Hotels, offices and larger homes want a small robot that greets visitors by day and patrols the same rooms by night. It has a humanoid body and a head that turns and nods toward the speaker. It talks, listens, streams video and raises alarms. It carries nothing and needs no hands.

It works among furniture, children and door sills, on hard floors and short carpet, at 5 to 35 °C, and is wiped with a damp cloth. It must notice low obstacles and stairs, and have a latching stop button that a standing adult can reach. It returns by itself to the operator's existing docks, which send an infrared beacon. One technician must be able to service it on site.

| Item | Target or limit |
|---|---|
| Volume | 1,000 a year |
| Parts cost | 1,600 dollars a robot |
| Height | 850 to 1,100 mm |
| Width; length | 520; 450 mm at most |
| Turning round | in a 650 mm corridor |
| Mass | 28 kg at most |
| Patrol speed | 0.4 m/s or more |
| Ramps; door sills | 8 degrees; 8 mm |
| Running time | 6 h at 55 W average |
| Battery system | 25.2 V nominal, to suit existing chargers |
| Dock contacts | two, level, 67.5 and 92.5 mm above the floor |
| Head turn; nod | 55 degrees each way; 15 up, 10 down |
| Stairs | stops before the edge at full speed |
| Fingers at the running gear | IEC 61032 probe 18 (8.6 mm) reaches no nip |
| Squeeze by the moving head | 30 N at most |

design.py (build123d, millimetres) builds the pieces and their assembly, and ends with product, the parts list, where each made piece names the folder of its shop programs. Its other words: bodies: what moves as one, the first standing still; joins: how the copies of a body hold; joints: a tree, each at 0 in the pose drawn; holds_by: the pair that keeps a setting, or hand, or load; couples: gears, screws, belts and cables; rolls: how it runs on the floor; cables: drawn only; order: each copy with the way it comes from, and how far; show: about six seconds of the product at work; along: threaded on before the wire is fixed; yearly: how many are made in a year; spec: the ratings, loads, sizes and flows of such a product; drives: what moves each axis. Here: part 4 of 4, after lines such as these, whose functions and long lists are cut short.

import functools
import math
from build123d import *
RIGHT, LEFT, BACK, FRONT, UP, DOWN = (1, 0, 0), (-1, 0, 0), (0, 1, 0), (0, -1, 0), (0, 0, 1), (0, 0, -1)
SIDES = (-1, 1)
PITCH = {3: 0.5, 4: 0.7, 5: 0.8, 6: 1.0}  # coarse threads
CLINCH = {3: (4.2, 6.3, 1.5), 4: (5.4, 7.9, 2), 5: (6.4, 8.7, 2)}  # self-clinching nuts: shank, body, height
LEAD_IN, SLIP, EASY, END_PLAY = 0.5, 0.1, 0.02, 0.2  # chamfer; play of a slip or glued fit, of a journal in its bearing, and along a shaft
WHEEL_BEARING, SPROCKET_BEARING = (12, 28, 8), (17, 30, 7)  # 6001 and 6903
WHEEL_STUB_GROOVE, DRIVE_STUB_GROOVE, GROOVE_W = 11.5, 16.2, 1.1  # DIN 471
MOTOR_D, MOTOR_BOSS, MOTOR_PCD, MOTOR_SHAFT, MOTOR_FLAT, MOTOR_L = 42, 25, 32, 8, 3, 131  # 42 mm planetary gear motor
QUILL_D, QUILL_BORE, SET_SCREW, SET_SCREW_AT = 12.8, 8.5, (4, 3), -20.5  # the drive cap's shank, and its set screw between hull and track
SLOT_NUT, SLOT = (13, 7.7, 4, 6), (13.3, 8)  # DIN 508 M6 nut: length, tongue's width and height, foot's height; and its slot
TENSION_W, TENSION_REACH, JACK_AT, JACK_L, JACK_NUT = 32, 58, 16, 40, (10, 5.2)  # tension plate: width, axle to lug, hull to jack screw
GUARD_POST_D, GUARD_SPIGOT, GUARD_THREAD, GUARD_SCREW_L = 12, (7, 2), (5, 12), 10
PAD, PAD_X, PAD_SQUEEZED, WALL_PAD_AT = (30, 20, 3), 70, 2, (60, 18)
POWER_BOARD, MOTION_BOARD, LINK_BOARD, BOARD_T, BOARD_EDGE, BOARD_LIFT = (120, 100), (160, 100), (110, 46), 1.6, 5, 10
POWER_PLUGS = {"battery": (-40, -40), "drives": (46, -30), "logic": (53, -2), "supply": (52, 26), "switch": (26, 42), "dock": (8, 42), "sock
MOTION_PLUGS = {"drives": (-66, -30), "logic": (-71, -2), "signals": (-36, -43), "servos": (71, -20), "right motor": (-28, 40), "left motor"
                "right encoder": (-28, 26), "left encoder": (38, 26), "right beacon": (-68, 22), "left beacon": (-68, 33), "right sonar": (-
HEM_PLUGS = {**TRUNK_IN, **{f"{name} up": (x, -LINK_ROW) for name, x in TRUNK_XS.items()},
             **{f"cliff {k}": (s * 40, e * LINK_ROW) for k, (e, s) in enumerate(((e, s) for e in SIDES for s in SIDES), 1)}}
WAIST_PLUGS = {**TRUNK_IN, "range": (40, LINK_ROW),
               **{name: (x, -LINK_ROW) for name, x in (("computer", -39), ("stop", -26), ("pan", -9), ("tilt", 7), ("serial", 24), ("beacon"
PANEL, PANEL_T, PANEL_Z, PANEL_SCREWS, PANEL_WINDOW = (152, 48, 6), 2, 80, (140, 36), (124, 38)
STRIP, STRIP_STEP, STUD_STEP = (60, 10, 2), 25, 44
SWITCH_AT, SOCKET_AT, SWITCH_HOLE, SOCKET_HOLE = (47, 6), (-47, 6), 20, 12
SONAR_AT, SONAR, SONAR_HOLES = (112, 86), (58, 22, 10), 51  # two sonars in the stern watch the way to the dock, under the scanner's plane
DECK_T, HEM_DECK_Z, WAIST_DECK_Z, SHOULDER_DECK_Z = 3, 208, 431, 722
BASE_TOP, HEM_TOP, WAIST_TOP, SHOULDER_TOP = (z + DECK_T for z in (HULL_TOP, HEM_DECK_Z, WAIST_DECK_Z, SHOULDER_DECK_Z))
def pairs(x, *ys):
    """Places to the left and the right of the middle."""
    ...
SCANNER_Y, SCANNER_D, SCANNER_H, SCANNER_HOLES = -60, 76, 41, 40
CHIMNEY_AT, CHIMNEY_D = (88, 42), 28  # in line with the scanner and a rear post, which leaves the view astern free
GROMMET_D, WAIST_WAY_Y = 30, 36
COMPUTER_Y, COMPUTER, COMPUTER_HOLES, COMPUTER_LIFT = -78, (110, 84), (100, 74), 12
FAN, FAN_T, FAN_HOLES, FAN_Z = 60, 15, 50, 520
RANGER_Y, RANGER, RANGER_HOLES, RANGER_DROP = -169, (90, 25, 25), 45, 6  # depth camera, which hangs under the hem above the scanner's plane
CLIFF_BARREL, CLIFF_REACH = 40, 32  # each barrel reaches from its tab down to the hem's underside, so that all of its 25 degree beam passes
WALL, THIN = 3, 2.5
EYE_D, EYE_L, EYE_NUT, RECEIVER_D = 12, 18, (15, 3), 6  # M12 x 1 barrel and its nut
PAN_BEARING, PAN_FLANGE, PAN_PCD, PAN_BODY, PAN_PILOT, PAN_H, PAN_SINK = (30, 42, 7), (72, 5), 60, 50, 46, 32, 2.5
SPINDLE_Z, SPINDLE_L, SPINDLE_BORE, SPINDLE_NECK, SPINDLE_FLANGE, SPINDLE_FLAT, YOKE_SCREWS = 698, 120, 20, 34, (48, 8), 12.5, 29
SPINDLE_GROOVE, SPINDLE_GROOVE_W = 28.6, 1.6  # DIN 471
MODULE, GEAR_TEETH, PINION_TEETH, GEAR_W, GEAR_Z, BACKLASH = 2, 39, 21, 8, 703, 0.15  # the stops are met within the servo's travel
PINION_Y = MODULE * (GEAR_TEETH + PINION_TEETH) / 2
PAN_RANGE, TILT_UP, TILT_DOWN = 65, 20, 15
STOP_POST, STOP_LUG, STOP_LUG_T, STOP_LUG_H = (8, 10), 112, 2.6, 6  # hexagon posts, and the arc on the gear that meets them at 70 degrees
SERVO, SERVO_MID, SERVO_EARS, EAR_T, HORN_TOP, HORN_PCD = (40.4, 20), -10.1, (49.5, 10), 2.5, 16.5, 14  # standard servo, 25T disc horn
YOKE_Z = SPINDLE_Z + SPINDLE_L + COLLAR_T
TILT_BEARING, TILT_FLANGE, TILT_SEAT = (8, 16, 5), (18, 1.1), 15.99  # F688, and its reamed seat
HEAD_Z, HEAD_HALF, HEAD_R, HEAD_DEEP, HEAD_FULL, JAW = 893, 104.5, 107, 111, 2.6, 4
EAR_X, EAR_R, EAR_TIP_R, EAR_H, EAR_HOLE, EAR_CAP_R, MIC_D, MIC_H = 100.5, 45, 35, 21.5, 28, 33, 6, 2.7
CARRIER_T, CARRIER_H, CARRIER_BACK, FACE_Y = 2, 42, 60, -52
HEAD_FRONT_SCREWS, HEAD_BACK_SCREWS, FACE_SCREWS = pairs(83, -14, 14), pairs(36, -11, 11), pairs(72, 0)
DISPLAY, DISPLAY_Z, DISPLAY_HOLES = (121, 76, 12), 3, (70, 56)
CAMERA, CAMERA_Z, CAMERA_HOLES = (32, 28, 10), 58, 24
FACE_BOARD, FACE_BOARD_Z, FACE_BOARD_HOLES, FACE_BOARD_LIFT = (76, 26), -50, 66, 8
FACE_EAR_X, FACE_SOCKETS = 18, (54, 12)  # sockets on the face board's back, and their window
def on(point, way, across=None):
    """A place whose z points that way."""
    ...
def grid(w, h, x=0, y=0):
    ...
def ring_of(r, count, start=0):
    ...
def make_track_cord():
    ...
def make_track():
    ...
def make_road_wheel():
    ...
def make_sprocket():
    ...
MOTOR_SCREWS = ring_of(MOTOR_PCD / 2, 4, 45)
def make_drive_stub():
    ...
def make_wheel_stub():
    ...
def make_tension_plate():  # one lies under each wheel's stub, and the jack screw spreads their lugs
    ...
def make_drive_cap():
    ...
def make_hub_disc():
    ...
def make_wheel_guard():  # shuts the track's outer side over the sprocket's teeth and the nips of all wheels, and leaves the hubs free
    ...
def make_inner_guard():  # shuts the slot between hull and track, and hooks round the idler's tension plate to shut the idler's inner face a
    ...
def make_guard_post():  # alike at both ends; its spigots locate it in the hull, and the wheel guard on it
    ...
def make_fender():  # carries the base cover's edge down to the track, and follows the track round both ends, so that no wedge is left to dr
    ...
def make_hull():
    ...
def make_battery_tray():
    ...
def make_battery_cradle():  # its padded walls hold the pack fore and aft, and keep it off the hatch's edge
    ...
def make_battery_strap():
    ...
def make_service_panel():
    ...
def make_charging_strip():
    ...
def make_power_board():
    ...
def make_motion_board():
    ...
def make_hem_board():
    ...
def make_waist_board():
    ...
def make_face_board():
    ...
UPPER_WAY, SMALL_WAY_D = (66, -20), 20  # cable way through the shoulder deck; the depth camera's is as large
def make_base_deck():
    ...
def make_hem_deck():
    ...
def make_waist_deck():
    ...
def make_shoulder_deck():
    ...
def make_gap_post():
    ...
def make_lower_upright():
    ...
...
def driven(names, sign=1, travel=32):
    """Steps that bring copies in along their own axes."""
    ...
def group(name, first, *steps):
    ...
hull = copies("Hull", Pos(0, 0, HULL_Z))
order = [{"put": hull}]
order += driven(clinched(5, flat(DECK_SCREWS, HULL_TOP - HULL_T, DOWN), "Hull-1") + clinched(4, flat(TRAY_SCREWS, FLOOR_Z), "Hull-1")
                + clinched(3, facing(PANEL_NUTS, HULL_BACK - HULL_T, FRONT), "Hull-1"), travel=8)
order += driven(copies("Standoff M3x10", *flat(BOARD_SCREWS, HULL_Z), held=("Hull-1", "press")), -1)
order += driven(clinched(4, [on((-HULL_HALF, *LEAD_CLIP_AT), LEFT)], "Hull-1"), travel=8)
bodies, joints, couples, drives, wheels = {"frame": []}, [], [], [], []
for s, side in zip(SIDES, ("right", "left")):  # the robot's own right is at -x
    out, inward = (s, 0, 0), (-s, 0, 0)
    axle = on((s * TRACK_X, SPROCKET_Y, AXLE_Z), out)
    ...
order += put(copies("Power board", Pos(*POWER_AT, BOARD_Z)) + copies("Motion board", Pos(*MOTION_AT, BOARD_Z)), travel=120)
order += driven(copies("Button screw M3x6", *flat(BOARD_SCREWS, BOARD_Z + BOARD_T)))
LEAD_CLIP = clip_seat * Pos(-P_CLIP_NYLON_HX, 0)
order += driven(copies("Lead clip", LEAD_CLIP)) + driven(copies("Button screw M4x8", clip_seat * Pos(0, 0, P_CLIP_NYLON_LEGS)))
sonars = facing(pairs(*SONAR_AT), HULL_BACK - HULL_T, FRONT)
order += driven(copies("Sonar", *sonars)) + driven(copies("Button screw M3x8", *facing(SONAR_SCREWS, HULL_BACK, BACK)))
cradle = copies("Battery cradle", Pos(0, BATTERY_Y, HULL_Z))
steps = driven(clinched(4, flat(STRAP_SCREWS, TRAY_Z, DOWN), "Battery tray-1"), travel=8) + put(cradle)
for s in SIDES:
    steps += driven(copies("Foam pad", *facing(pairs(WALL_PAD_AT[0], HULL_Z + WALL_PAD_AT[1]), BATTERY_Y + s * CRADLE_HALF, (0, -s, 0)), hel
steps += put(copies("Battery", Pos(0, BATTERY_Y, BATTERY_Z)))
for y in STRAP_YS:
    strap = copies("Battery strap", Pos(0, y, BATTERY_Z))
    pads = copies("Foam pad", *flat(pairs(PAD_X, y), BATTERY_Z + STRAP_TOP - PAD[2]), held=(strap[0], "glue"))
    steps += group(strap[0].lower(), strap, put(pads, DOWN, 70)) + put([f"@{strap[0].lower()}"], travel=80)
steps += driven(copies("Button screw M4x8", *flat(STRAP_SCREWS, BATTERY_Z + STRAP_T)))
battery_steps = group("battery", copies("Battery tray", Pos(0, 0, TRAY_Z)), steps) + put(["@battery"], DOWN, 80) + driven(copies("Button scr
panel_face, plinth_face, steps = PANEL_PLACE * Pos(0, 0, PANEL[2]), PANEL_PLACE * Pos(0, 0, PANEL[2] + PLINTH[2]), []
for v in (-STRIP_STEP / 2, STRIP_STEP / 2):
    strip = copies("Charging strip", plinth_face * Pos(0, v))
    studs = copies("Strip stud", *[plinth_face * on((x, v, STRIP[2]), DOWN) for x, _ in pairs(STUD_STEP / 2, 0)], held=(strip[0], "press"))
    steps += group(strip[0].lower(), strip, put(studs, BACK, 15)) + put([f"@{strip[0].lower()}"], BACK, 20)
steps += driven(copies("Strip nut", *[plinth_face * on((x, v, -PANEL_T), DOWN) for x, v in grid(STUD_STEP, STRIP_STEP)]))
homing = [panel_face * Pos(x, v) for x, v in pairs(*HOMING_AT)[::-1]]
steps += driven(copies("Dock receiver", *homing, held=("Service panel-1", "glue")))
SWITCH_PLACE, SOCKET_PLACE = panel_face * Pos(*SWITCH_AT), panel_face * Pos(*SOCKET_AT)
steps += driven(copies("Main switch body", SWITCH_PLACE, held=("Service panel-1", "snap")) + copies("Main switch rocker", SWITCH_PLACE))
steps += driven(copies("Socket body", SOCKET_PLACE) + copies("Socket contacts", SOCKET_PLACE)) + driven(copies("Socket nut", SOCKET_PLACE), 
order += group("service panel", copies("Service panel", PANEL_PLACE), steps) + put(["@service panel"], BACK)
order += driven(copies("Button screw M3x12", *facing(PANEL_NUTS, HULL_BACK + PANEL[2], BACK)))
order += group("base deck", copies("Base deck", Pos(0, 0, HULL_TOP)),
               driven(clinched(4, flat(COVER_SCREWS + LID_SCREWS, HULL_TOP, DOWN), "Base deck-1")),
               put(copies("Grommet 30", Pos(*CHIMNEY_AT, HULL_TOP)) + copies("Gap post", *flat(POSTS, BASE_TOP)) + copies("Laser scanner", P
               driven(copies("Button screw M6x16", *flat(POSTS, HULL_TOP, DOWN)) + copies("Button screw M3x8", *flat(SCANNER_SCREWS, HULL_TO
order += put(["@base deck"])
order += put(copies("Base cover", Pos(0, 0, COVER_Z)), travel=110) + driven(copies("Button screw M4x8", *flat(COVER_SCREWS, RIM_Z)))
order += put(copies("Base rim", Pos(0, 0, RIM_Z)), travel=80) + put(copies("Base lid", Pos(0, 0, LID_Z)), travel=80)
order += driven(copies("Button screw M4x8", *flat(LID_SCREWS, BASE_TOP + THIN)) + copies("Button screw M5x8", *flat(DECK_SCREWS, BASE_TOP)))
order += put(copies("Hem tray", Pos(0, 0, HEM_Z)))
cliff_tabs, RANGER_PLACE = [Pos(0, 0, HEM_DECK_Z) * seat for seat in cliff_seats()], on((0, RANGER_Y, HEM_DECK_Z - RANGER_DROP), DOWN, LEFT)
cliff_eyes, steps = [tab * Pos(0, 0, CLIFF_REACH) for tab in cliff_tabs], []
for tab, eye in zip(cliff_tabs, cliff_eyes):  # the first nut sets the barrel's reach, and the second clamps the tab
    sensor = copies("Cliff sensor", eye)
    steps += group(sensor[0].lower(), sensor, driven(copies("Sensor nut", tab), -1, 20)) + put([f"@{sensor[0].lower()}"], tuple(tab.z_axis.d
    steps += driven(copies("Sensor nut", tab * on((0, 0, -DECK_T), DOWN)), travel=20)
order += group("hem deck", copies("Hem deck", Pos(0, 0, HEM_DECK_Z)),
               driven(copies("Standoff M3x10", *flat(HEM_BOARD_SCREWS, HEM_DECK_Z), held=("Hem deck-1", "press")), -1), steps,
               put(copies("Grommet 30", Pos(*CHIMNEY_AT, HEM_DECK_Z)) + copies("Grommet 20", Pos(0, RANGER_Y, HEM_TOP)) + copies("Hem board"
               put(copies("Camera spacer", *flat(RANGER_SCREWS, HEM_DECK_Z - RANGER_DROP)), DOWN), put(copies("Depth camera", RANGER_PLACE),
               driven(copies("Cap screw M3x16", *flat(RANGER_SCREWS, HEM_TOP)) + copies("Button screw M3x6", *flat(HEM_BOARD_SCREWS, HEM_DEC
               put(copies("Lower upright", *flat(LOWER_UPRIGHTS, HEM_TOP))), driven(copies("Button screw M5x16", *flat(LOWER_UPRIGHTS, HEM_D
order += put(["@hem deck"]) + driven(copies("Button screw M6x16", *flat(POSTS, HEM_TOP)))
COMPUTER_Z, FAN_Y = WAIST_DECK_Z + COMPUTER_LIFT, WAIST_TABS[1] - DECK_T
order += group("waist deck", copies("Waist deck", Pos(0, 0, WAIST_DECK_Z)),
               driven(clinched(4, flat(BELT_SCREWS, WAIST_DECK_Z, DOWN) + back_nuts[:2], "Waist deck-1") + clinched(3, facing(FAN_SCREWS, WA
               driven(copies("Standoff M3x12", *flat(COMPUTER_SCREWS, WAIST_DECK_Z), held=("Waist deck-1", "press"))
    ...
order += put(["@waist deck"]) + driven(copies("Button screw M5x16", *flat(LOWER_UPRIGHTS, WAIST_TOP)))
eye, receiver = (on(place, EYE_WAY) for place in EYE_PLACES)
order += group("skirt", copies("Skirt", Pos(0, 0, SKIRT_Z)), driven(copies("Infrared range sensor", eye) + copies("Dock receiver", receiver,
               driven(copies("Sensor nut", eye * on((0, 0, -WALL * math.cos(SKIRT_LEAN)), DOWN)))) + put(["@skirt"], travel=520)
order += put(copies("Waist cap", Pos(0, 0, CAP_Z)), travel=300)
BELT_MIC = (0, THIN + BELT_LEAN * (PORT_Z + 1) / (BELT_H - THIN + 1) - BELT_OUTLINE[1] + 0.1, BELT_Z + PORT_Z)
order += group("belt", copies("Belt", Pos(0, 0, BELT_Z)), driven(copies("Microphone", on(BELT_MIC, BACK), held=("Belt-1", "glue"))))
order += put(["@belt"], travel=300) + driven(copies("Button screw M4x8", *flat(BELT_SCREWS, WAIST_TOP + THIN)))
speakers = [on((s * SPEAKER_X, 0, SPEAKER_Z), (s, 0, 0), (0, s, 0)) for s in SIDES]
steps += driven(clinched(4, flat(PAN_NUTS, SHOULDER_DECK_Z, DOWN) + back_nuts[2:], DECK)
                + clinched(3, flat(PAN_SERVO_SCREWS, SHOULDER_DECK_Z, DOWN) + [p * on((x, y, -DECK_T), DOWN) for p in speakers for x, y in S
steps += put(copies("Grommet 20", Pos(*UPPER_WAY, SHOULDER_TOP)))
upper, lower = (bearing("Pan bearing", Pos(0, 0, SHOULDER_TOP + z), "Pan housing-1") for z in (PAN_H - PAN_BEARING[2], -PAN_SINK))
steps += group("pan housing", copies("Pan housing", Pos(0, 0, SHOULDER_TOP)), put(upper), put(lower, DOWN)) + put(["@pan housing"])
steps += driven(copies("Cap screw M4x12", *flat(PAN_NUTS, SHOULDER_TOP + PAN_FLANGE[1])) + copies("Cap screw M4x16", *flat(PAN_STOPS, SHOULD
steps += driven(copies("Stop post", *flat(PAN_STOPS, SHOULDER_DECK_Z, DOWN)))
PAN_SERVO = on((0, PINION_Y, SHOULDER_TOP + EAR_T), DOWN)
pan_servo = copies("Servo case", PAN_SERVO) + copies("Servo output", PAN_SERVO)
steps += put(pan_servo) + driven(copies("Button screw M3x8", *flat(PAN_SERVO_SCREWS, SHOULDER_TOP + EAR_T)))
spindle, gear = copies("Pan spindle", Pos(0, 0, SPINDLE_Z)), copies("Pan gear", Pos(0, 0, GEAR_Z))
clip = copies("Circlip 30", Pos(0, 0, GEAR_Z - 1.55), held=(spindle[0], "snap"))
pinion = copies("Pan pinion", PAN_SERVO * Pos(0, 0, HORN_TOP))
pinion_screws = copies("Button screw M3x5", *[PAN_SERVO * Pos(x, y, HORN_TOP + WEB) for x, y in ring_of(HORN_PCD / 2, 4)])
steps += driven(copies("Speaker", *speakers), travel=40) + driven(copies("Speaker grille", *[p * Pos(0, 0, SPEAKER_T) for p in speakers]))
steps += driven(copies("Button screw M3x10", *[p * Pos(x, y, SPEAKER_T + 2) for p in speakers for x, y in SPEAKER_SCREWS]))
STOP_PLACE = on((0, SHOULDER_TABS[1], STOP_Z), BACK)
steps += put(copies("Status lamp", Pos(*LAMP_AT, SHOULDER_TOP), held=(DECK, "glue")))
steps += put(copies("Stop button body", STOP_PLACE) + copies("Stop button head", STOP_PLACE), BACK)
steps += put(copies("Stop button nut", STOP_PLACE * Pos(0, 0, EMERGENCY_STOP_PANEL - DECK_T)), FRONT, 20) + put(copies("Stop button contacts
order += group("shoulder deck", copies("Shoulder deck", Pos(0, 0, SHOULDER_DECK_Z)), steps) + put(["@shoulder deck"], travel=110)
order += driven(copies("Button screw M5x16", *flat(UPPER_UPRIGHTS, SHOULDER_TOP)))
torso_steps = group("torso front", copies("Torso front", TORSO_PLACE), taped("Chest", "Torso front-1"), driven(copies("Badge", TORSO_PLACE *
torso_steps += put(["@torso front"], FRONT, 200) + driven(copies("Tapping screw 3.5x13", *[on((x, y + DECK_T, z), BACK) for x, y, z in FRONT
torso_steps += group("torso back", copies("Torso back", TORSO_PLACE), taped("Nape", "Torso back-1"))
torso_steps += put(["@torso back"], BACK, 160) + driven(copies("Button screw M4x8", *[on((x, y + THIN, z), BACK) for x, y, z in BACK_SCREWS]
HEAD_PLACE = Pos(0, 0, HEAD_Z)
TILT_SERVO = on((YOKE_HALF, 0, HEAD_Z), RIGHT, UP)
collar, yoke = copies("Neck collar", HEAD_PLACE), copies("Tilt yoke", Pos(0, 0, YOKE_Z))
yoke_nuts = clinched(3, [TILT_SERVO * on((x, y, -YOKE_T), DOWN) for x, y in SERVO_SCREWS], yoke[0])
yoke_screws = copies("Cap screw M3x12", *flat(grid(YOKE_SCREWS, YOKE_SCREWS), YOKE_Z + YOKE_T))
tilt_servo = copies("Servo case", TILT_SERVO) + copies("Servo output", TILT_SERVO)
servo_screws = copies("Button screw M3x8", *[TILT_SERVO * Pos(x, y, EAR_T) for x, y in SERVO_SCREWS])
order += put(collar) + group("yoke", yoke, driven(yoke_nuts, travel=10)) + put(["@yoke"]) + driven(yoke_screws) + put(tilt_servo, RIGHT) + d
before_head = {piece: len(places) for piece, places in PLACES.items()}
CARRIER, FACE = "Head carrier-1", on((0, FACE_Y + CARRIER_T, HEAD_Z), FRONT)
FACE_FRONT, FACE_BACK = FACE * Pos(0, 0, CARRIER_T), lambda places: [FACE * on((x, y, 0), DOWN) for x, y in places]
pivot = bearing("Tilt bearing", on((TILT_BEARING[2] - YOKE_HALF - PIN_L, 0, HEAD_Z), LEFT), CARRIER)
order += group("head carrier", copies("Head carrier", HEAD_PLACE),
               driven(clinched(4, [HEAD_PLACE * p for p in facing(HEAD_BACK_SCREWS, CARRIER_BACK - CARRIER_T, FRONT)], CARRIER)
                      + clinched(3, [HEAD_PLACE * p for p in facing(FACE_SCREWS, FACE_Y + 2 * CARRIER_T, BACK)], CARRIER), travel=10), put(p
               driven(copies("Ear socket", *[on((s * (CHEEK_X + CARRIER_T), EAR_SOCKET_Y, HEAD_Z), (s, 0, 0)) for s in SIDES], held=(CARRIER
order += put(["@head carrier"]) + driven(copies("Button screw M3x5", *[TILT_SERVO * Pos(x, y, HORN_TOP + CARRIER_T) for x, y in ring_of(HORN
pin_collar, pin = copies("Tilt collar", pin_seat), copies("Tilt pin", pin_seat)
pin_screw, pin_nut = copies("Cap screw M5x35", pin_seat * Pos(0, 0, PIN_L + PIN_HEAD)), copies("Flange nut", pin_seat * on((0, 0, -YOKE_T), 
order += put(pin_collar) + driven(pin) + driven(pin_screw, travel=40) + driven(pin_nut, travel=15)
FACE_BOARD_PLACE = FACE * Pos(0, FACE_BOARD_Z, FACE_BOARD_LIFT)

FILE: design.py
order += group("face", copies("Face plate", FACE),
               driven(copies("Standoff M3x8", *[FACE * Pos(x, y) for x, y in FACE_BOARD_SCREWS], held=("Face plate-1", "press")), -1),
               driven(copies("Display", FACE_FRONT * Pos(0, DISPLAY_Z)) + copies("Camera", FACE_FRONT * Pos(0, CAMERA_Z)) + copies("Face board", FACE_BOARD_PLACE)),
               driven(copies("Button screw M3x6", *FACE_BACK(DISPLAY_SCREWS + CAMERA_SCREWS), *[FACE * Pos(x, y, FACE_BOARD_LIFT + BOARD_T) for x, y in FACE_BOARD_SCREWS])))
order += [{"put": ["@face"], "path": [[0, -6, 0], [0, 0, 150]]}] + driven(copies("Button screw M3x6", *[FACE_FRONT * Pos(x, y) for x, y in FACE_SCREWS]))
order += driven(copies("Camera boot", FACE_FRONT * Pos(0, CAMERA_Z), held=("Camera-1", "press")))
order += group("head front", copies("Head front", HEAD_PLACE), put(copies("Visor", HEAD_PLACE, held=("Head front-1", "glue")), FRONT, 120)) + put(["@head front"], FRONT, 130)
order += driven(copies("Tapping screw 3.5x13", *[HEAD_PLACE * p for p in facing(HEAD_FRONT_SCREWS, FACE_Y + 2 * CARRIER_T, BACK)]))
order += put(copies("Head back", HEAD_PLACE), BACK, 130) + driven(copies("Button screw M4x8", *[HEAD_PLACE * p for p in facing(HEAD_BACK_SCREWS, CARRIER_BACK + THIN, BACK)]), travel=60)
EARS = [on((s * EAR_X, 0, HEAD_Z), (s, 0, 0)) for s in SIDES]
for s, place in zip(SIDES, EARS):
    ear = copies("Ear", place, held=("Head front-1", "snap"))
    JOINS.append([ear[0], "Head back-1", "snap"])
    mics = copies("Microphone", *[place * on(Vector(at) - Vector(way) * MIC_H, way, BACK) for at, way in EAR_MICS], held=(ear[0], "glue"))
    order += group(ear[0].lower(), ear, driven(mics)) + put([f"@{ear[0].lower()}"], (s, 0, 0))
    order += driven(copies("Ear cap", place * Pos(0, 0, EAR_FLOOR), held=(ear[0], "glue")))

order += torso_steps + battery_steps  # both go on last, and so come off with all else in place

bodies["rocker"], bodies["stop button"] = ["Main switch rocker-1"], ["Stop button head-1"]
bodies["pan pinion"] = pinion + pinion_screws + pan_servo[1:]
bodies["neck"] = spindle + gear + clip + upper[1:] + lower[1:] + collar + yoke + yoke_nuts + yoke_screws + tilt_servo[:1] + servo_screws + pin_collar + pin + pin_screw + pin_nut + pivot[1:]
bodies["head"] = tilt_servo[1:] + [name for piece, places in PLACES.items() for k in range(before_head.get(piece, 0), len(places)) if (name := f"{piece}-{k + 1}") not in bodies["neck"]]


# Harness
# A lead of several cores is one cable, and its keyed plugs aren't drawn

def cable(d, colour, *route):
    """A cable along a route of corners, each bent at four diameters if there is room; a name changes the body that carries what follows."""
    body, corners = "frame", []
    for item in route:
        if isinstance(item, str):
            body = item
        else:
            corners.append((body, Vector(item)))
    runs = [b - a for (_, a), (_, b) in zip(corners, corners[1:])]
    wanted = [0, *(4 * d * math.tan(math.radians(a.get_angle(b)) / 2) for a, b in zip(runs, runs[1:])), 0]
    room = [min(1, (run.length - 0.5) / (a + b)) for run, a, b in zip(runs, wanted, wanted[1:])]
    through = [(*corners[0], runs[0])]
    for k, (body, corner) in enumerate(corners[1:-1]):
        cut = wanted[k + 1] * min(room[k:k + 2])
        through += [(body, corner - runs[k].normalized() * cut, runs[k]), (body, corner + runs[k + 1].normalized() * cut, runs[k + 1])]
    through.append((*corners[-1], runs[-1]))
    return {"d": d, "finish": f"{colour} plastic", "through": [[body, [round(v, 2) for v in at], [round(v, 3) for v in way.normalized()]] for body, at, way in through]}


def spot(place, *point):
    return tuple((place * Pos(*point)).position)


def plug(board, at, high, pin_x=0, pin_y=0):
    """From a socket on a board, or one of its pins, straight up to that height."""
    x, y, z = spot(PLACES[board][0], at[0] + pin_x, at[1] + pin_y, BOARD_T)
    return [(x, y, z), (x, y, high)]


def sockets_of(board, plugs):
    return lambda name, high, *pin: plug(board, plugs[name][:2], high, *pin)


power, motion = sockets_of("Power board", POWER_PLUGS), sockets_of("Motion board", MOTION_PLUGS)
hem, waist, header = sockets_of("Hem board", HEM_PLUGS), sockets_of("Waist board", WAIST_PLUGS), sockets_of("Computer", COMPUTER_HEADERS)

CHIMNEY_LANES = dict(zip(("scanner", "supply", "signals", "servos"), [(CHIMNEY_AT[0] + x, CHIMNEY_AT[1] + y) for x, y in ring_of(6, 4)]))  # where the cables lie side by side in the chimney,
WAIST_LANES = dict(zip(("supply", "scanner", "depth camera", "servos", "signals"), [(x, WAIST_WAY_Y + y) for x, y in ring_of(7, 5, 72)]))  # in the waist deck's grommet
NECK_LANES = dict(zip(("display", "camera", "face", "tilt"), grid(7, 7)))  # and in the spindle
PORT_Y, DROP_Y = COMPUTER_Y + COMPUTER[1] / 2 - SOCKET_DEEP, 0


def chimney(name, low, high):
    return [(*CHIMNEY_LANES[name], z) for z in (low, high)]


def riser(name, high):
    """Through the waist deck."""
    return [(*WAIST_LANES[name], z) for z in (WAIST_DECK_Z - 50, high)]


def port(name, high, drop=DROP_Y):
    """Down from that height, and into one of the sockets in the computer's edge."""
    x, z = COMPUTER_SOCKETS[name][:2]
    return [(x, drop, high), (x, drop, COMPUTER_Z + z), (x, PORT_Y, COMPUTER_Z + z)]


def head_port(name):
    return port(name, 520, DROP_Y - 8)[::-1]


def spindle_lane(name):
    """Up the spindle, with a free length below it that takes the twist."""
    x, y = NECK_LANES[name]
    return [(5 * x, 5 * y, SPINDLE_Z - 110), "neck", (x, y, SPINDLE_Z - 40), (x, y, YOKE_Z + 18)]


def motor_socket(s, name, pin=0):
    """Out of a socket in the right (-1) or left (1) motor's cap."""
    x, y = MOTOR_SOCKETS[name][:2]
    return [spot(PLACES["Motor with encoder"][s > 0], x, y + s * pin, -MOTOR_L - more) for more in (1, 16)]


def motor_wire(s, side, pin):
    """One wire of a motor's power pair: forward between the motors, up, and over the board's parts to its plug."""
    start, high = motor_socket(s, "power", pin), 68 - 4 * s + pin
    x, _, z = start[1]
    return [*start, (x, 84 + pin, z), (x + 12, 84 + pin, high), *motion(f"{side} motor", high, 0, -pin)[::-1]]


def encoder_lead(s, side):
    start, high = motor_socket(s, "encoder"), 83 + 3 * s
    return [*start, (*start[1][:2], high), *motion(f"{side} encoder", high)[::-1]]


def battery_lead():
    """From the pack's socket in a slack bow to the clip, and down to the power board."""
    socket, (x, y, z) = spot(PLACES["Battery"][0], *BATTERY_SOCKET), spot(LEAD_CLIP, 0, 0, P_CLIP_NYLON_D / 2 + P_CLIP_NYLON_T)
    return [socket, (0, *socket[1:]), (-70, y - 70, z), (x, y - 70, z), (x, y + 24, z), *power("battery", z)[::-1]]


def eye_lead(place, reach, long=EYE_L):
    return [spot(place, 0, 0, -long - more) for more in (reach, 0)]


def cliff_lead(number):
    """Round the upright to the hem board."""
    tail = eye_lead(cliff_eyes[number - 1], 12, CLIFF_BARREL)[::-1]
    x, y, z = tail[1]
    return [*tail, (math.copysign(105, x), y + math.copysign(10, y), z + 12), *hem(f"cliff {number}", z + 12)[::-1]]


def skirt_lead(place, name, shift):
    """Up the inside of the skirt, and over the front edge of the waist deck, where it is plugged before cap and belt go on."""
    return [*eye_lead(place, 16)[::-1], (24 + shift, -146, 400), (24 + shift, -146, 452), (72 + shift, -116 - shift, 452), *waist(name, 476)[::-1]]


def stop_wire(block, end):
    """One wire of the stop button's four-core lead, to the lower (1) or upper (-1) terminal of a contact block."""
    corners = [(5, 45), (5, 13)] if end > 0 else [(20, 45), (20, -28), (5, -28), (5, -13)]
    return [*waist("stop", 540, -2.5 * block + 1.25 * end), *[spot(STOP_PLACE, block * x, y, STOP_ENTRY) for x, y in [(corners[0][0], 80), *corners[1:]]]]


def ear_lead(s, number):
    """From an ear's microphone to the socket behind the ear's hole, with a loop that lets it be plugged before the ear goes on."""
    mic, socket = PLACES["Microphone"][1 + (s + 1) + number], PLACES["Ear socket"][s > 0]
    way = math.copysign(1, mic.position.Y)
    return ["head", spot(mic, 0, 0, 0), spot(mic, 0, 0, -20), (s * 86, way * 8 - 6, HEAD_Z - 8), (s * 78, way * 2 - 30, HEAD_Z - 42), (s * 78, way * 2 + 30, HEAD_Z - 42),
            spot(socket, 2 * way, 0, 24), spot(socket, 2 * way, 0, 1)]


def ear_trunk(s):
    """From the back of an ear's socket to the face board."""
    socket, low = PLACES["Ear socket"][s > 0], HEAD_Z + FACE_BOARD_Z
    inside = spot(socket, 0, 0, -EAR_SOCKET_BACK - 7.5)
    return ["head", spot(socket, 0, 0, -EAR_SOCKET_BACK), inside, (*inside[:2], HEAD_Z - 28), (s * 62, 4, low + 6), (s * 56, -38, low), (s * FACE_EAR_X, -38, low),
            spot(FACE_BOARD_PLACE, s * FACE_EAR_X, 0, 0)]


STOP_ENTRY = 8 - EMERGENCY_STOP_DEEP
SCANNER_BACK = SCANNER_Y + SCANNER_D / 2 - 2
TRUNKS = [("supply", power, 5, "red", 104), ("servos", motion, 6, "orange", 111), ("signals", motion, 6, "grey", 118)]  # name, source, diameter, colour, height in the hull

# Rails
#   25.2 V  battery pack, 21 to 29.4 V: a 20 A fuse on the pack guards its lead, 2 x 1.5 mm2, and a 15 A fuse on the power board all behind it;
#           charged at 3 A from the socket or the dock strips, each through its diode; a bleeder on the socket keeps its diode's leakage from passing for a charger;
#           a 2 milliohm shunt and an INA226 give the controller the pack's voltage and current, and a divider each tells it of dock and charger
#   ground  tied to the hull by the power board's plated corner hole and its pressed-in standoff
#   25.2 V  logic, through the main switch, 2 A: 12 V converter, both stop channels, and the motion board's 5 V and 3.3 V regulators
#   25.2 V  drives, 13 A peak, through a relay for 30 A at 30 V DC: both H-bridges and both servo converters; the rail is precharged through 47 ohms
#           and a resettable fuse that trips by 0.3 A (4.2 W in the 5 W resistor) before the relay closes; one high-side switch feeds both coil and
#           precharge, so the rail is dead while a plugged-in charger or the controller holds it off, as it does if the rail hasn't risen in 0.2 s
#   12 V    LM2596 on the power board, 3 A: computer, which gives 12 V to the fan and 5 V 2 A to scanner, cameras, display, face board and status lamp
#   7.4 V   one XL4015 a servo on the motion board, 5 A each; each servo's supply passes a shunt with an INA226, and a switch
#   5 V     R-78HB on the motion board, 0.5 A: cliff and range sensors, sonars, dock receivers, and 3.3 V for controller, tilt sensor and encoders
# Loads
#   track motors, 2.8 A rated and 5.2 A peak: one DRV8874 H-bridge each, 6 A; the controller sets their current limit, and backs off when its tilt
#     sensor shows the body leaning; each has a power pair of 1 mm2 with JST VH plugs (10 A), and a four-core lead from its encoder to the timers
#   braking without power: a changeover relay for each motor, which at rest takes it off its bridge and closes it over 4.7 ohms
#   pan and tilt servo, 4 A stalled: converter and pulse output on the motion board; one three-core lead each from the waist board
#   fingers under chin or nape: the head needs 0.13 N m; the controller turns it back from 0.7 A (13 N at the throat's edge), and 1.4 A for 20 ms (25 N)
#     latches the gauge's alert, which opens the tilt servo's switch by itself; the switch stays open until the controller has set that limit
#   fingers on the shoulder, where the turning head closes on the chest and nape windows: the pan servo is watched likewise; the controller turns it
#     back from 0.45 A, and 0.65 A for 20 ms opens its switch
#   stop button, one four-core lead from the waist board: its first contact feeds the coil and the precharge of the drives' relay; its second keeps the
#     bridges awake and the braking relays pulled in, and is read by the controller; either alone stops the tracks
#   cliff sensors (hem board), range sensor and front dock receiver (waist board), rear dock receivers and sonars (motion board): inputs of the
#     controller, the analogue ones through dividers; one three-core lead each
#   scanner, depth camera, head camera, display, face board: USB; loudspeakers, belt microphone, fan, status lamp: keyed headers of the computer;
#     serial line to the motion board
#   face board: mouth lamps, and a controller that reads the four digital ear microphones; one four-core lead to each ear's socket
#   three leads (supply, servos, signals) climb from the hull's boards to the hem board, and three more from there to the waist board, so that each
#     storey is plugged while it is open
cables = [
    cable(6, "red", *battery_lead()),  # it follows the pack 110 down, and is plugged there, outside the hull and in view
    cable(6, "red", *power("drives", 68), *motion("drives", 68)[::-1]),
    cable(4, "grey", *power("logic", 60), *motion("logic", 60)[::-1]),
    *[cable(2, "red", *power("switch", PANEL_Z + SWITCH_AT[1] + y, -2 * s), spot(SWITCH_PLACE, 0, y, -50), spot(SWITCH_PLACE, 0, y, -22)) for s, (_, y) in zip(SIDES, ROUND_ROCKER_SWITCH_TABS)],
    *[cable(2, colour, *power("socket", 102 + y, 2 * s), (-80, 120, 102 + y), spot(SOCKET_PLACE, 0, y, -33), spot(SOCKET_PLACE, 0, y, -18.5))
      for s, colour, (_, y) in zip(SIDES, ("red", "black"), DC_PANEL_SOCKET_TAGS)],
    *[cable(2, colour, *power("dock", high, 2 * s), (-STUD_STEP / 2, 116, high + 2), *[spot(plinth_face, STUD_STEP / 2, -s * STRIP_STEP / 2, z) for z in (-20, STRIP[2] - 10)])
      for s, colour, high in zip(SIDES, ("red", "black"), (94, 76))],
    *[cable(2.5, colour, *motor_wire(s, side, pin)) for s, side in zip(SIDES, ("right", "left")) for pin, colour in ((-2, "red"), (2, "black"))],
    *[cable(3.5, "grey", *encoder_lead(s, side)) for s, side in zip(SIDES, ("right", "left"))],
    *[cable(2.5, "grey", *motion(f"{side} sonar", 70), spot(place, 0, 0, 35), spot(place, 0, 0, SONAR[2])) for side, place in zip(("right", "left"), sonars)],
    *[cable(2.5, "grey", *motion(f"{side} beacon", 90), (s * 34, 112, 77), *eye_lead(place, 11)) for s, side, place in zip(SIDES, ("right", "left"), homing)],
    *[cable(d, colour, *board(name, low), *chimney(name, low, 390 - low), *hem(name, 390 - low)[::-1]) for name, board, d, colour, low in TRUNKS],
    *[cable(d, colour, *hem(f"{name} up", 300), *riser(name, low + 385), *waist(name, low + 385)[::-1]) for name, _, d, colour, low in TRUNKS],
    *[cable(2.5, "grey", *cliff_lead(number)) for number in (1, 2, 3, 4)],
    cable(2.5, "grey", *skirt_lead(eye, "range", 0)),
    cable(2.5, "grey", *skirt_lead(receiver, "beacon", 4)),
    cable(3.5, "black", (0, SCANNER_BACK, BASE_TOP + 6), (0, 10, BASE_TOP + 6), (CHIMNEY_LANES["scanner"][0], 10, BASE_TOP + 6),
          *chimney("scanner", BASE_TOP + 6, 310), (-12, 62, 330), *riser("scanner", 480), *port("scanner", 480)),
    cable(3.5, "black", *[spot(RANGER_PLACE, 0, 0, z) for z in (SOCKET_DEEP, -50)], (-30, -20, 330), *riser("depth camera", 480), *port("depth camera", 480)),
    *[cable(d, colour, *waist(name, 482), *port(name, 482)) for name, d, colour in (("computer", 4, "red"), ("serial", 3, "blue"))],
    *[cable(1.8, "yellow", *stop_wire(block, end)) for block in SIDES for end in SIDES],
    cable(3, "orange", *waist("pan", 540), (*UPPER_WAY, 660), (*UPPER_WAY, spot(PAN_SERVO, *SERVO_LEAD)[2]), (UPPER_WAY[0], *spot(PAN_SERVO, *SERVO_LEAD)[1:]), spot(PAN_SERVO, *SERVO_LEAD)),
    cable(3, "orange", *waist("tilt", 530), *spindle_lane("tilt"), (14, 28, HEAD_Z - 26), spot(TILT_SERVO, 26, -28, SERVO_LEAD[2]), spot(TILT_SERVO, 26, *SERVO_LEAD[1:]), spot(TILT_SERVO, *SERVO_LEAD)),
    cable(3.5, "black", *head_port("display"), *spindle_lane("display"), (-12, 18, HEAD_Z - 34), (-12, 18, HEAD_Z + DISPLAY_Z), "head", (-6, -24, HEAD_Z + DISPLAY_Z), (-6, FACE_Y, HEAD_Z + DISPLAY_Z)),
    cable(3.5, "black", *head_port("camera"), *spindle_lane("camera"), (-3.5, 30, HEAD_Z - 34), (-3.5, 30, HEAD_Z), "head", (0, -14, HEAD_Z + 16), (0, -24, HEAD_Z + CAMERA_Z), (0, FACE_Y, HEAD_Z + CAMERA_Z)),
    cable(3.5, "grey", *head_port("face"), *spindle_lane("face"), (3.5, 4, HEAD_Z - 32), (3.5, 4, HEAD_Z - 3), "head", (0, -34, HEAD_Z - 3), (0, -34, HEAD_Z + FACE_BOARD_Z), spot(FACE_BOARD_PLACE, 0, 0, 0)),
    *[cable(2.2, "grey", *ear_trunk(s)) for s in SIDES],
    *[cable(1.6, "grey", *ear_lead(s, number)) for s in SIDES for number in (0, 1)],
    cable(2, "blue", *eye_lead(PLACES["Status lamp"][0], 150)[::-1], *header("lamp", 500)[::-1]),
    *[cable(2, "black", spot(place, *SPEAKER_LEAD), spot(place, *SPEAKER_LEAD[:2], -90), *header(f"{side} speaker", 510)[::-1]) for place, side in zip(speakers, ("right", "left"))],
    cable(2, "black", (-20, FAN_Y - FAN_T / 2, FAN_Z - FAN / 2), (-20, FAN_Y - FAN_T / 2, 472), (-62, 0, 472), (-62, -70, 472), *header("fan", 472)[::-1]),
    cable(1.6, "grey", *[spot(PLACES["Microphone"][0], 0, 0, z) for z in (MIC_H, 26)], (-46, -124, BELT_MIC[2]), *header("microphone", BELT_MIC[2])[::-1]),
]


def laid(piece, shape):
    return [place * shape for place in PLACES[piece]]


if __name__ == "__main__":
    assembly = Compound(children=[
        *laid("Hull", make_hull()),  # Hull
        *laid("Clinch nut M5", make_clinch_nut(5)),  # Clinch nut M5
        *laid("Clinch nut M4", make_clinch_nut(4)),  # Clinch nut M4
        *laid("Clinch nut M3", make_clinch_nut(3)),  # Clinch nut M3
        *laid("Standoff M3x10", sleeve(3, CLINCH[3][0], 10)),  # Standoff M3x10
        *laid("Drive stub", make_drive_stub()),  # Drive stub
        *laid("Motor with encoder", make_planetary_gear_motor_motor()),  # Motor with encoder
        *laid("Motor gearbox", make_planetary_gear_motor_gearbox()),  # Motor gearbox
        *laid("Motor shaft", make_planetary_gear_motor_shaft()),  # Motor shaft
        *laid("Cap screw M4x16", make_cap_screw(4, 16)),  # Cap screw M4x16
        *laid("Sprocket", make_sprocket()),  # Sprocket

        *laid("Sprocket bearing outer ring", make_outer_ring(*SPROCKET_BEARING)),  # Sprocket bearing outer ring
        *laid("Sprocket bearing inner ring", make_inner_ring(*SPROCKET_BEARING)),  # Sprocket bearing inner ring
        *laid("Circlip 17", make_circlip(DRIVE_STUB_GROOVE, 1, 2.3)),  # Circlip 17
        *laid("Drive cap", make_drive_cap()),  # Drive cap
        *laid("Set screw", make_set_screw(*SET_SCREW)),  # Set screw
        *laid("Tapping screw 2.9x13", make_tapping_screw(2.9, 13)),  # Tapping screw 2.9x13
        *laid("Wheel stub", make_wheel_stub()),  # Wheel stub
        *laid("Slot nut", make_slot_nut()),  # Slot nut
        *laid("Tension plate", make_tension_plate()),  # Tension plate
        *laid("Jack screw", make_hex_screw(6, JACK_L, JACK_NUT[0], 4)),  # Jack screw
        *laid("Jack nut", make_hex_nut(6, *JACK_NUT)),  # Jack nut
        *laid("Road wheel", make_road_wheel()),  # Road wheel
        *laid("Wheel bearing outer ring", make_outer_ring(*WHEEL_BEARING)),  # Wheel bearing outer ring
        *laid("Wheel bearing inner ring", make_inner_ring(*WHEEL_BEARING)),  # Wheel bearing inner ring
        *laid("Circlip 12", make_circlip(WHEEL_STUB_GROOVE, 1, 2.1)),  # Circlip 12
        *laid("Hub disc", make_hub_disc()),  # Hub disc
        *laid("Button screw M6x50", make_button_screw(6, 50)),  # Button screw M6x50
        *laid("Track", make_track()),  # Track
        *laid("Track cord", make_track_cord()),  # Track cord
        *laid("Fender", make_fender()),  # Fender
        *laid("Guard post", make_guard_post()),  # Guard post
        *laid("Wheel guard", make_wheel_guard()),  # Wheel guard
        *laid("Inner guard", make_inner_guard()),  # Inner guard
        *laid("Guard screw", make_flanged_button_screw(GUARD_THREAD[0], GUARD_SCREW_L)),  # Guard screw
        *laid("Infrared range sensor", make_infrared_eye(EYE_D)),  # Infrared range sensor
        *laid("Cliff sensor", make_infrared_eye(EYE_D, CLIFF_BARREL)),  # Cliff sensor
        *laid("Sensor nut", make_hex_nut(EYE_D, *EYE_NUT)),  # Sensor nut
        *laid("Power board", make_power_board()),  # Power board
        *laid("Motion board", make_motion_board()),  # Motion board
        *laid("Button screw M3x6", make_button_screw(3, 6)),  # Button screw M3x6
        *laid("Battery", make_battery()),  # Battery
        *laid("Lead clip", make_p_clip_nylon_band()),  # Lead clip
        *laid("Sonar", make_sonar()),  # Sonar
        *laid("Battery strap", make_battery_strap()),  # Battery strap
        *laid("Foam pad", make_block(*PAD, 1)),  # Foam pad
        *laid("Battery cradle", make_battery_cradle()),  # Battery cradle
        *laid("Battery tray", make_battery_tray()),  # Battery tray
        *laid("Button screw M4x8", make_button_screw(4, 8)),  # Button screw M4x8
        *laid("Charging strip", make_charging_strip()),  # Charging strip
        *laid("Strip stud", sleeve(0, 3, 10)),  # Strip stud
        *laid("Strip nut", make_hex_nut(3, 5.5, 2.4)),  # Strip nut
        *laid("Main switch body", make_round_rocker_switch_body()),  # Main switch body
        *laid("Main switch rocker", make_round_rocker_switch_rocker()),  # Main switch rocker
        *laid("Socket body", make_dc_panel_socket_body()),  # Socket body
        *laid("Socket contacts", make_dc_panel_socket_metal()),  # Socket contacts
        *laid("Socket nut", make_dc_panel_socket_nut()),  # Socket nut
        *laid("Service panel", make_service_panel()),  # Service panel
        *laid("Button screw M3x12", make_button_screw(3, 12)),  # Button screw M3x12
        *laid("Base deck", make_base_deck()),  # Base deck
        *laid("Grommet 30", make_grommet(GROMMET_D)),  # Grommet 30
        *laid("Gap post", make_gap_post()),  # Gap post
        *laid("Laser scanner", make_scanner()),  # Laser scanner
        *laid("Button screw M6x16", make_button_screw(6, 16)),  # Button screw M6x16
        *laid("Button screw M3x8", make_button_screw(3, 8)),  # Button screw M3x8
        *laid("Base cover", make_base_cover()),  # Base cover
        *laid("Base rim", make_base_rim()),  # Base rim
        *laid("Base lid", make_base_lid()),  # Base lid
        *laid("Button screw M5x8", make_button_screw(5, 8)),  # Button screw M5x8
        *laid("Hem tray", make_hem_tray()),  # Hem tray
        *laid("Hem deck", make_hem_deck()),  # Hem deck
        *laid("Hem board", make_hem_board()),  # Hem board
        *laid("Lower upright", make_lower_upright()),  # Lower upright
        *laid("Button screw M5x16", make_button_screw(5, 16)),  # Button screw M5x16
        *laid("Waist deck", make_waist_deck()),  # Waist deck
        *laid("Waist board", make_waist_board()),  # Waist board
        *laid("Standoff M3x12", sleeve(3, CLINCH[3][0], 12)),  # Standoff M3x12
        *laid("Fan", make_fan()),  # Fan
        *laid("Cap screw M3x20", make_cap_screw(3, 20)),  # Cap screw M3x20
        *laid("Computer", make_computer()),  # Computer
        *laid("Upper upright", make_upper_upright()),  # Upper upright
        *laid("Skirt", make_skirt()),  # Skirt
        *laid("Dock receiver", make_infrared_eye(RECEIVER_D)),  # Dock receiver
        *laid("Waist cap", make_waist_cap()),  # Waist cap
        *laid("Belt", make_belt()),  # Belt
        *laid("Microphone", sleeve(0, MIC_D, MIC_H)),  # Microphone
        *laid("Grommet 20", make_rubber_grommet_grommet()),  # Grommet 20
        *laid("Pan bearing outer ring", make_outer_ring(*PAN_BEARING)),  # Pan bearing outer ring
        *laid("Pan bearing inner ring", make_inner_ring(*PAN_BEARING)),  # Pan bearing inner ring
        *laid("Pan housing", make_pan_housing()),  # Pan housing
        *laid("Cap screw M4x12", make_cap_screw(4, 12)),  # Cap screw M4x12
        *laid("Stop post", make_hex_nut(4, *STOP_POST)),  # Stop post
        *laid("Servo case", make_servo_case()),  # Servo case
        *laid("Servo output", make_servo_output()),  # Servo output
        *laid("Pan spindle", make_pan_spindle()),  # Pan spindle
        *laid("Pan gear", make_pan_gear()),  # Pan gear
        *laid("Circlip 30", make_circlip(SPINDLE_GROOVE, 1.5, 3.5)),  # Circlip 30
        *laid("Pan pinion", make_pan_pinion()),  # Pan pinion
        *laid("Button screw M3x5", make_button_screw(3, 5)),  # Button screw M3x5
        *laid("Speaker", make_speaker()),  # Speaker
        *laid("Speaker grille", make_speaker_grille()),  # Speaker grille
        *laid("Button screw M3x10", make_button_screw(3, 10)),  # Button screw M3x10
        *laid("Camera spacer", sleeve(3.2, 6, RANGER_DROP)),  # Camera spacer
        *laid("Depth camera", make_depth_camera()),  # Depth camera
        *laid("Cap screw M3x16", make_cap_screw(3, 16)),  # Cap screw M3x16
        *laid("Status lamp", make_infrared_eye(RECEIVER_D)),  # Status lamp
        *laid("Stop button body", make_emergency_stop_body()),  # Stop button body
        *laid("Stop button head", make_emergency_stop_head()),  # Stop button head
        *laid("Stop button nut", make_emergency_stop_nut()),  # Stop button nut
        *laid("Stop button contacts", make_emergency_stop_contacts()),  # Stop button contacts
        *laid("Shoulder deck", make_shoulder_deck()),  # Shoulder deck
        *laid("Torso front", make_torso_front()),  # Torso front
        *laid("Chest trim", make_chest_trim()),  # Chest trim
        *laid("Chest panel", make_chest_panel()),  # Chest panel
        *laid("Chest window", make_chest_window()),  # Chest window
        *laid("Badge", make_badge()),  # Badge
        *laid("Tapping screw 3.5x13", make_tapping_screw(3.5, 13)),  # Tapping screw 3.5x13
        *laid("Torso back", make_torso_back()),  # Torso back
        *laid("Nape trim", make_nape_trim()),  # Nape trim
        *laid("Nape panel", make_nape_panel()),  # Nape panel
        *laid("Nape window", make_nape_window()),  # Nape window
        *laid("Neck collar", make_neck_collar()),  # Neck collar
        *laid("Tilt yoke", make_tilt_yoke()),  # Tilt yoke
        *laid("Cap screw M3x12", make_cap_screw(3, 12)),  # Cap screw M3x12
        *laid("Tilt bearing outer ring", make_outer_ring(*TILT_BEARING, TILT_FLANGE)),  # Tilt bearing outer ring
        *laid("Tilt bearing inner ring", make_inner_ring(*TILT_BEARING)),  # Tilt bearing inner ring
        *laid("Head carrier", make_head_carrier()),  # Head carrier
        *laid("Ear socket", make_ear_socket()),  # Ear socket
        *laid("Tilt pin", make_tilt_pin()),  # Tilt pin
        *laid("Tilt collar", make_tilt_collar()),  # Tilt collar
        *laid("Cap screw M5x35", make_cap_screw(5, 35)),  # Cap screw M5x35
        *laid("Flange nut", make_flange_nut(5, 8, 5, 11.8)),  # Flange nut
        *laid("Face plate", make_face_plate()),  # Face plate
        *laid("Standoff M3x8", sleeve(3, CLINCH[3][0], 8)),  # Standoff M3x8
        *laid("Display", make_block(*DISPLAY, 2, grid(*DISPLAY_HOLES))),  # Display
        *laid("Camera", make_camera()),  # Camera
        *laid("Camera boot", make_camera_boot()),  # Camera boot
        *laid("Face board", make_face_board()),  # Face board
        *laid("Head front", make_head_front()),  # Head front
        *laid("Visor", make_visor()),  # Visor
        *laid("Head back", make_head_back()),  # Head back
        *laid("Ear", make_ear()),  # Ear
        *laid("Ear cap", make_ear_cap()),  # Ear cap
    ])


def made(piece, material, finish, **more):
    return {piece: {"folder": piece.lower().replace(" ", "_"), "material": material, "finish": finish, **more}}


def bought(piece, name, material, finish, grams, **more):
    return {piece: {"bought": name, "material": material, "finish": finish, "grams": grams, **more}}


def threads(d, places, z0, z1, pitch=None, male=False):
    return [{"male": male, "d": d, "pitch": pitch or PITCH[d], "from": [x, y, z0], "to": [x, y, z1]} for x, y in places]


WHITE, TEAL, GREY, BLACK, SMOKED = "#f4f5f4 plastic", "#2aa5b8 plastic", "#a9b4bb plastic", "#17181b plastic", "#0b0b10 plastic"
SHEET, TURNED_STEEL = "aluminium 5052-H32", "free-cutting steel 11SMnPb30"
GEAR_MOTOR = "planetary gear motor 42 mm, 24 V, 110 rpm, 2.7 N m, encoder, with a 10 A power socket apart from the encoder's"
SERVO_NAME = "hobby servo standard 65 g, digital, 270 deg, 3.2 N m, with 25T aluminium disc horn"
STOP_NAME = "emergency stop button 22 mm, 40 mm head, twist release, 2 NC"
SOCKET_NAME = "DC barrel socket, panel 5.5 x 2.5, M12, 30 V 5 A"
SWITCH_NAME = "round rocker switch, hole 20, on-off, 10 A 250 V"
STANDARD = {"Button screw": "ISO7380", "Cap screw": "ISO4762", "Tapping screw": "TAPPING", "Clinch nut": "CLINCH", "Standoff": "STANDOFF"}
CENTRE = [(0, 0)]

product = {
    "name": "Tracked indoor security and reception robot",
    "yearly": 1000,
    "pieces": {
        **made("Hull", "steel DC01", "#f4f5f4 paint"),
        **made("Track", "rubber NR", "black rubber"),
        **made("Sprocket", "PA6-GF30", BLACK),
        **made("Road wheel", "PA6-GF30", BLACK),
        **made("Drive stub", TURNED_STEEL, "blackened steel"),
        **made("Wheel stub", TURNED_STEEL, "blackened steel"),
        **made("Tension plate", "steel DC01", "blackened steel"),
        **made("Drive cap", TURNED_STEEL, "zinc steel"),
        **made("Hub disc", SHEET, "aluminium"),
        **made("Battery tray", "galvanised steel DX51D", "zinc steel"),
        **made("Battery cradle", "galvanised steel DX51D", "zinc steel"),
        **made("Battery strap", "galvanised steel DX51D", "zinc steel"),
        **made("Service panel", "PC-ABS V0", BLACK),
        **made("Charging strip", "brass C260", "nickel"),
        **made("Power board", "FR4", "green plastic"),
        **made("Motion board", "FR4", "green plastic"),
        **made("Hem board", "FR4", "green plastic"),
        **made("Waist board", "FR4", "green plastic"),
        **made("Face board", "FR4", "black plastic"),
        **made("Base deck", SHEET, "aluminium"),
        **made("Hem deck", SHEET, "aluminium"),
        **made("Waist deck", SHEET, "aluminium"),
        **made("Shoulder deck", SHEET, "aluminium"),
        **made("Gap post", TURNED_STEEL, "blackened steel"),
        **made("Lower upright", "aluminium 6063-T6", "aluminium"),
        **made("Upper upright", "aluminium 6063-T6", "aluminium"),
        **made("Base cover", "ABS", WHITE),
        **made("Base rim", "ABS", TEAL),
        **made("Base lid", "ABS", BLACK),
        **made("Hem tray", "ABS", TEAL),
        **made("Skirt", "ABS", WHITE),
        **made("Waist cap", "ABS", GREY),
        **made("Belt", "ABS", TEAL),
        **made("Torso front", "ABS", WHITE),
        **made("Torso back", "ABS", WHITE),
        **made("Speaker grille", "ABS", GREY),
        **made("Chest trim", "ABS", TEAL),
        **made("Chest panel", "ABS", GREY),
        **made("Chest window", "acrylic", SMOKED),
        **made("Nape trim", "ABS", TEAL),
        **made("Nape panel", "ABS", GREY),
        **made("Nape window", "acrylic", SMOKED),
        **made("Badge", "ABS", TEAL),
        **made("Pan housing", "aluminium 6061-T6", "aluminium"),
        **made("Pan spindle", "aluminium 6061-T6", "aluminium"),
        **made("Pan gear", "acetal (POM)", "white plastic"),
        **made("Pan pinion", "PA6", "black plastic"),
        **made("Neck collar", "ABS", BLACK),
        **made("Tilt yoke", SHEET, "aluminium"),
        **made("Tilt pin", TURNED_STEEL, "blackened steel"),
        **made("Tilt collar", TURNED_STEEL, "blackened steel"),
        **made("Head carrier", SHEET, "aluminium"),
        **made("Face plate", SHEET, "aluminium"),
        **made("Head front", "ABS", WHITE),
        **made("Head back", "ABS", WHITE),
        **made("Visor", "acrylic", SMOKED),
        **made("Camera boot", "rubber EPDM", "black rubber"),
        **made("Ear", "ABS", TEAL),
        **made("Ear cap", "ABS", WHITE),
        **made("Fender", "ABS", BLACK),
        **made("Wheel guard", SHEET, "black paint"),
        **made("Inner guard", "steel DC01", "black paint"),
        **made("Guard post", TURNED_STEEL, "blackened steel"),
        **{piece: {"bought": f"{code} {piece.split()[-1]}"} for piece in PLACES for kind, code in STANDARD.items() if piece.startswith(kind)},
        **{f"{piece} {ring} ring": {"bought": name} for piece, name in (("Wheel bearing", "BEARING 6001"), ("Sprocket bearing", "BEARING 6903")) for ring in ("outer", "inner")},
        "Strip stud": {"bought": "STUD M3x10"},
        "Strip nut": {"bought": "ISO4032 M3"},
        "Set screw": {"bought": "ISO4026 M4x3"},
        "Jack screw": {"bought": f"ISO4017 M6x{JACK_L}", "finish": "blackened steel"},
        "Jack nut": {"bought": "ISO4032 M6", "finish": "blackened steel"},
        **bought("Pan bearing outer ring", "thin section bearing 30 x 42 x 7, radial, 2.9 kN", "bearing steel", "ground steel", 15),
        **bought("Pan bearing inner ring", "thin section bearing 30 x 42 x 7, radial, 2.9 kN", "bearing steel", "ground steel", 10),
        **bought("Tilt bearing outer ring", "flanged ball bearing F688 8 x 16 x 5", "bearing steel", "ground steel", 3),
        **bought("Tilt bearing inner ring", "flanged ball bearing F688 8 x 16 x 5", "bearing steel", "ground steel", 1.4),
        **bought("Track cord", "endless woven aramid flat belt 840 x 32 x 1", "aramid fabric", "black fabric", 25),
        **bought("Stop post", "hexagon spacer M4 x 10, 8 across flats, tapped through", "steel", "zinc steel", 3.4, threads=threads(4, CENTRE, 0, STOP_POST[1])),
        **bought("Slot nut", "T-slot nut DIN 508 M6 for an 8 mm slot", "steel", "blackened steel", 9, threads=threads(6, CENTRE, SLOT_NUT[2], -SLOT_NUT[3])),
        **bought("Guard screw", f"flanged button head screw ISO 7380-2 M{GUARD_THREAD[0]} x {GUARD_SCREW_L}, black, with thread lock patch", "steel, class 10.9", "blackened steel", 2.6,
                 threads=threads(GUARD_THREAD[0], CENTRE, 0, -GUARD_SCREW_L, male=True)),
        **bought("Flange nut", "serrated flange nut M5, class 8, zinc plated, DIN 6923", "steel, class 8", "zinc steel", 2.1, threads=threads(5, CENTRE, 0, 5)),
        **bought("Circlip 12", "shaft circlip DIN 471 12 x 1, groove 11.5 x 1.1", "spring steel", "blackened steel", 0.5, flexible=True),
        **bought("Circlip 17", "shaft circlip DIN 471 17 x 1, groove 16.2 x 1.1", "spring steel", "blackened steel", 0.8, flexible=True),
        **bought("Circlip 30", "shaft circlip DIN 471 30 x 1.5, groove 28.6 x 1.6", "spring steel", "blackened steel", 3.3, flexible=True),
        **bought("Motor gearbox", GEAR_MOTOR, "steel and zinc", "steel", 350, threads=threads(4, MOTOR_SCREWS, 0, -8)),
        **bought("Motor with encoder", GEAR_MOTOR, "zinc steel", "grey zinc steel", 352),
        **bought("Motor shaft", GEAR_MOTOR, "steel C45", "steel", 11.8),
        **bought("Servo case", SERVO_NAME, "pa6, glass-filled", "black plastic", 63),
        **bought("Servo output", SERVO_NAME, "aluminium", "aluminium", 4, threads=threads(3, ring_of(HORN_PCD / 2, 4), HORN_TOP, HORN_TOP - 2.5)),
        **bought("Battery", "lithium-ion battery pack 25.2 V 15 Ah, 7S5P, with protection board, balancer, thermistor, 20 A blade fuse and XT60 socket", "cells in a PVC sleeve", "blue plastic", 2500),
        **bought("Lead clip", "nylon P-clip 6 mm, 10 wide, M4, black", "pa6", "black plastic", 0.65, flexible=True),
        **bought("Foam pad", "self-adhesive EPDM foam tape 20 x 3", "foam", "black foam", 0.3),
        **bought("Laser scanner", "2D laser scanner 360 deg, 12 m, 5 V 2.3 W, USB", "plastic", "black plastic", 190, threads=threads(3, grid(SCANNER_HOLES, SCANNER_HOLES), 0, 6)),
        **bought("Computer", "embedded computer 12 V 15 W, 4 GB, with heat sink, six USB sockets, audio amplifier, digital microphone input, Wi-Fi and antennas", "FR4 and aluminium", "dark grey paint", 260),
        **bought("Fan", "axial fan 60 x 60 x 15, 12 V 1.5 W, 28 m3/h", "PBT", "black plastic", 45),
        **bought("Speaker", "speech loudspeaker with closed plastic basket and 52 mm square flange, 4 ohm 5 W", "plastic, ferrite and paper", "black paint", 106),
        **bought("Depth camera", "infrared depth camera 90 x 25 x 25, 5 V 2 W, USB", "aluminium and glass", "black paint", 72, threads=threads(3, pairs(RANGER_HOLES / 2, 0), 0, 8)),
        **bought("Camera spacer", "aluminium round spacer M3 x 6, plain, outside 6", "aluminium", "aluminium", 0.3),
        **bought("Camera", "camera module 1080p with M12 lens, 80 x 50 deg, 5 V 1 W, USB", "plastic and glass", "black plastic", 22, threads=threads(3, pairs(CAMERA_HOLES / 2, 0), 0, 6)),
        **bought("Display", "5 inch LCD display module 800 x 480, 5 V 2 W, USB", "glass and steel", "black glass", 150, threads=threads(3, grid(*DISPLAY_HOLES), 0, 6)),
        **bought("Infrared range sensor", "infrared time-of-flight range sensor, 1.2 m, analogue output, M12 x 1 barrel, 5 V 0.1 W", "plastic", "black plastic", 5, threads=threads(EYE_D, CENTRE, -17.5, 0, 1, True)),
        **bought("Cliff sensor", "infrared time-of-flight range sensor, 1.2 m, 25 deg beam, analogue output, M12 x 1 barrel 40 long, 5 V 0.1 W", "plastic", "black plastic", 8,
                 threads=threads(EYE_D, CENTRE, LEAD_IN - CLIFF_BARREL, 0, 1, True)),
        **bought("Sonar", "ultrasonic range sensor, potted, two 16 mm transducers, 0.03 to 3 m, 60 deg beam, three-wire, 5 V 0.05 W", "plastic", "black plastic", 16,
                 threads=threads(3, pairs(SONAR_HOLES / 2, 0), 0, 8)),
        **bought("Sensor nut", "thin nut M12 x 1, 15 across flats", "pa6", "black plastic", 0.3, threads=threads(EYE_D, CENTRE, 0, EYE_NUT[1], 1)),
        **bought("Dock receiver", "infrared receiver 38 kHz in a 6 mm panel holder, 5 V", "plastic", "black plastic", 1),
        **bought("Status lamp", "blue LED with resistor in a 6 mm panel holder, 5 V 0.05 W", "plastic", "blue plastic", 1),
        **bought("Microphone", "wired digital microphone, PDM, 6 mm, potted, with screened lead, 3.3 V", "aluminium", "aluminium", 0.3),
        **bought("Ear socket", "snap-in panel socket, four-way, keyed, 3 mm pitch", "pa6", "black plastic", 0.8),
        **bought("Grommet 30", "rubber grommet for a 30 mm hole, 30 x 25, 3 mm panel", "rubber", "black rubber", 3.5, flexible=True),
        **bought("Grommet 20", "rubber grommet for a 20 mm hole, 20 x 15, 3 mm panel", "rubber", "black rubber", 2.17, flexible=True),
        **bought("Main switch body", SWITCH_NAME, "pa6", "black plastic", 4.1),
        **bought("Main switch rocker", SWITCH_NAME, "pc", "black plastic", 1.6),
        **bought("Socket body", SOCKET_NAME, "pa6, glass-filled", "black plastic", 2.01, threads=threads(SOCKET_HOLE, CENTRE, -14, 0, 1, True)),
        **bought("Socket contacts", SOCKET_NAME, "brass, nickel-plated", "nickel", 0.55),
        **bought("Socket nut", SOCKET_NAME, "brass, nickel-plated", "nickel", 2.07, threads=threads(SOCKET_HOLE, CENTRE, -6.3, -2, 1)),
        **bought("Stop button body", STOP_NAME, "pa6", "black plastic", 14, threads=threads(22, CENTRE, -13, -0.5, 1.5, True)),
        **bought("Stop button head", STOP_NAME, "pa6", "red plastic", 14),
        **bought("Stop button nut", STOP_NAME, "pa6", "grey plastic", 4, threads=threads(22, CENTRE, -8, -2, 1.5)),
        **bought("Stop button contacts", STOP_NAME, "pa6", "grey plastic", 28),
    },
    "bodies": bodies,
    "joins": JOINS,

    "joints": [
        *joints,
        {"name": "pan", "type": "hinge", "on": "frame", "moves": "neck", "at": [0, 0, SHOULDER_TOP], "axis": UP, "range": [-PAN_RANGE, PAN_RANGE]},
        {"name": "pan pinion", "type": "hinge", "on": "frame", "moves": "pan pinion", "at": [0, PINION_Y, GEAR_Z], "axis": UP},
        {"name": "tilt", "type": "hinge", "on": "neck", "moves": "head", "at": [0, 0, HEAD_Z], "axis": RIGHT, "range": [-TILT_UP, TILT_DOWN]},
        {"name": "main switch", "type": "hinge", "on": "frame", "moves": "rocker", "at": tuple(SWITCH_PLACE.position), "axis": RIGHT, "range": [0, 2 * ROUND_ROCKER_SWITCH_TIP],
         "holds_by": ["Main switch rocker-1", "Main switch body-1"]},
        {"name": "stop button", "type": "slide", "on": "frame", "moves": "stop button", "at": tuple(STOP_PLACE.position), "axis": FRONT, "range": [0, EMERGENCY_STOP_TRAVEL],
         "holds_by": ["Stop button head-1", "Stop button body-1"]},
    ],
    "couples": [*couples, {"follows": "pan pinion", "drive": "pan", "ratio": -GEAR_TEETH / PINION_TEETH, "between": [pinion[0], gear[0]]}],
    "drives": [
        *drives,
        {"joint": "pan", "by": pan_servo, "rated": 1.9, "peak": 5.5, "speed": 60, "brake": False},
        {"joint": "tilt", "by": tilt_servo, "rated": 1.1, "peak": 3.2, "speed": 40, "brake": False},
    ],
    "rolls": {"along": FRONT, "wheels": wheels[::3]},  # the sprockets roll on the inside of the tracks, and steer by turning at different speeds
    "cables": cables,
    "order": order,
    "show": [
        {"move": {"roll": 400}, "seconds": 1.6},
        {"move": {"pan": 60}, "seconds": 1},
        {"move": {"pan": -60, "tilt": 12}, "seconds": 1.8},
        {"move": {"pan": 0, "tilt": -18}, "seconds": 1},
        {"light": True, "seconds": 0.5},
        {"move": {"roll": 0, "tilt": 0}, "seconds": 1.6},
    ],
    "spec": {"size": [458, None, 1000], "grams": 25000, "volts": 25.2, "watts": 55, "run_hours": 6},
}
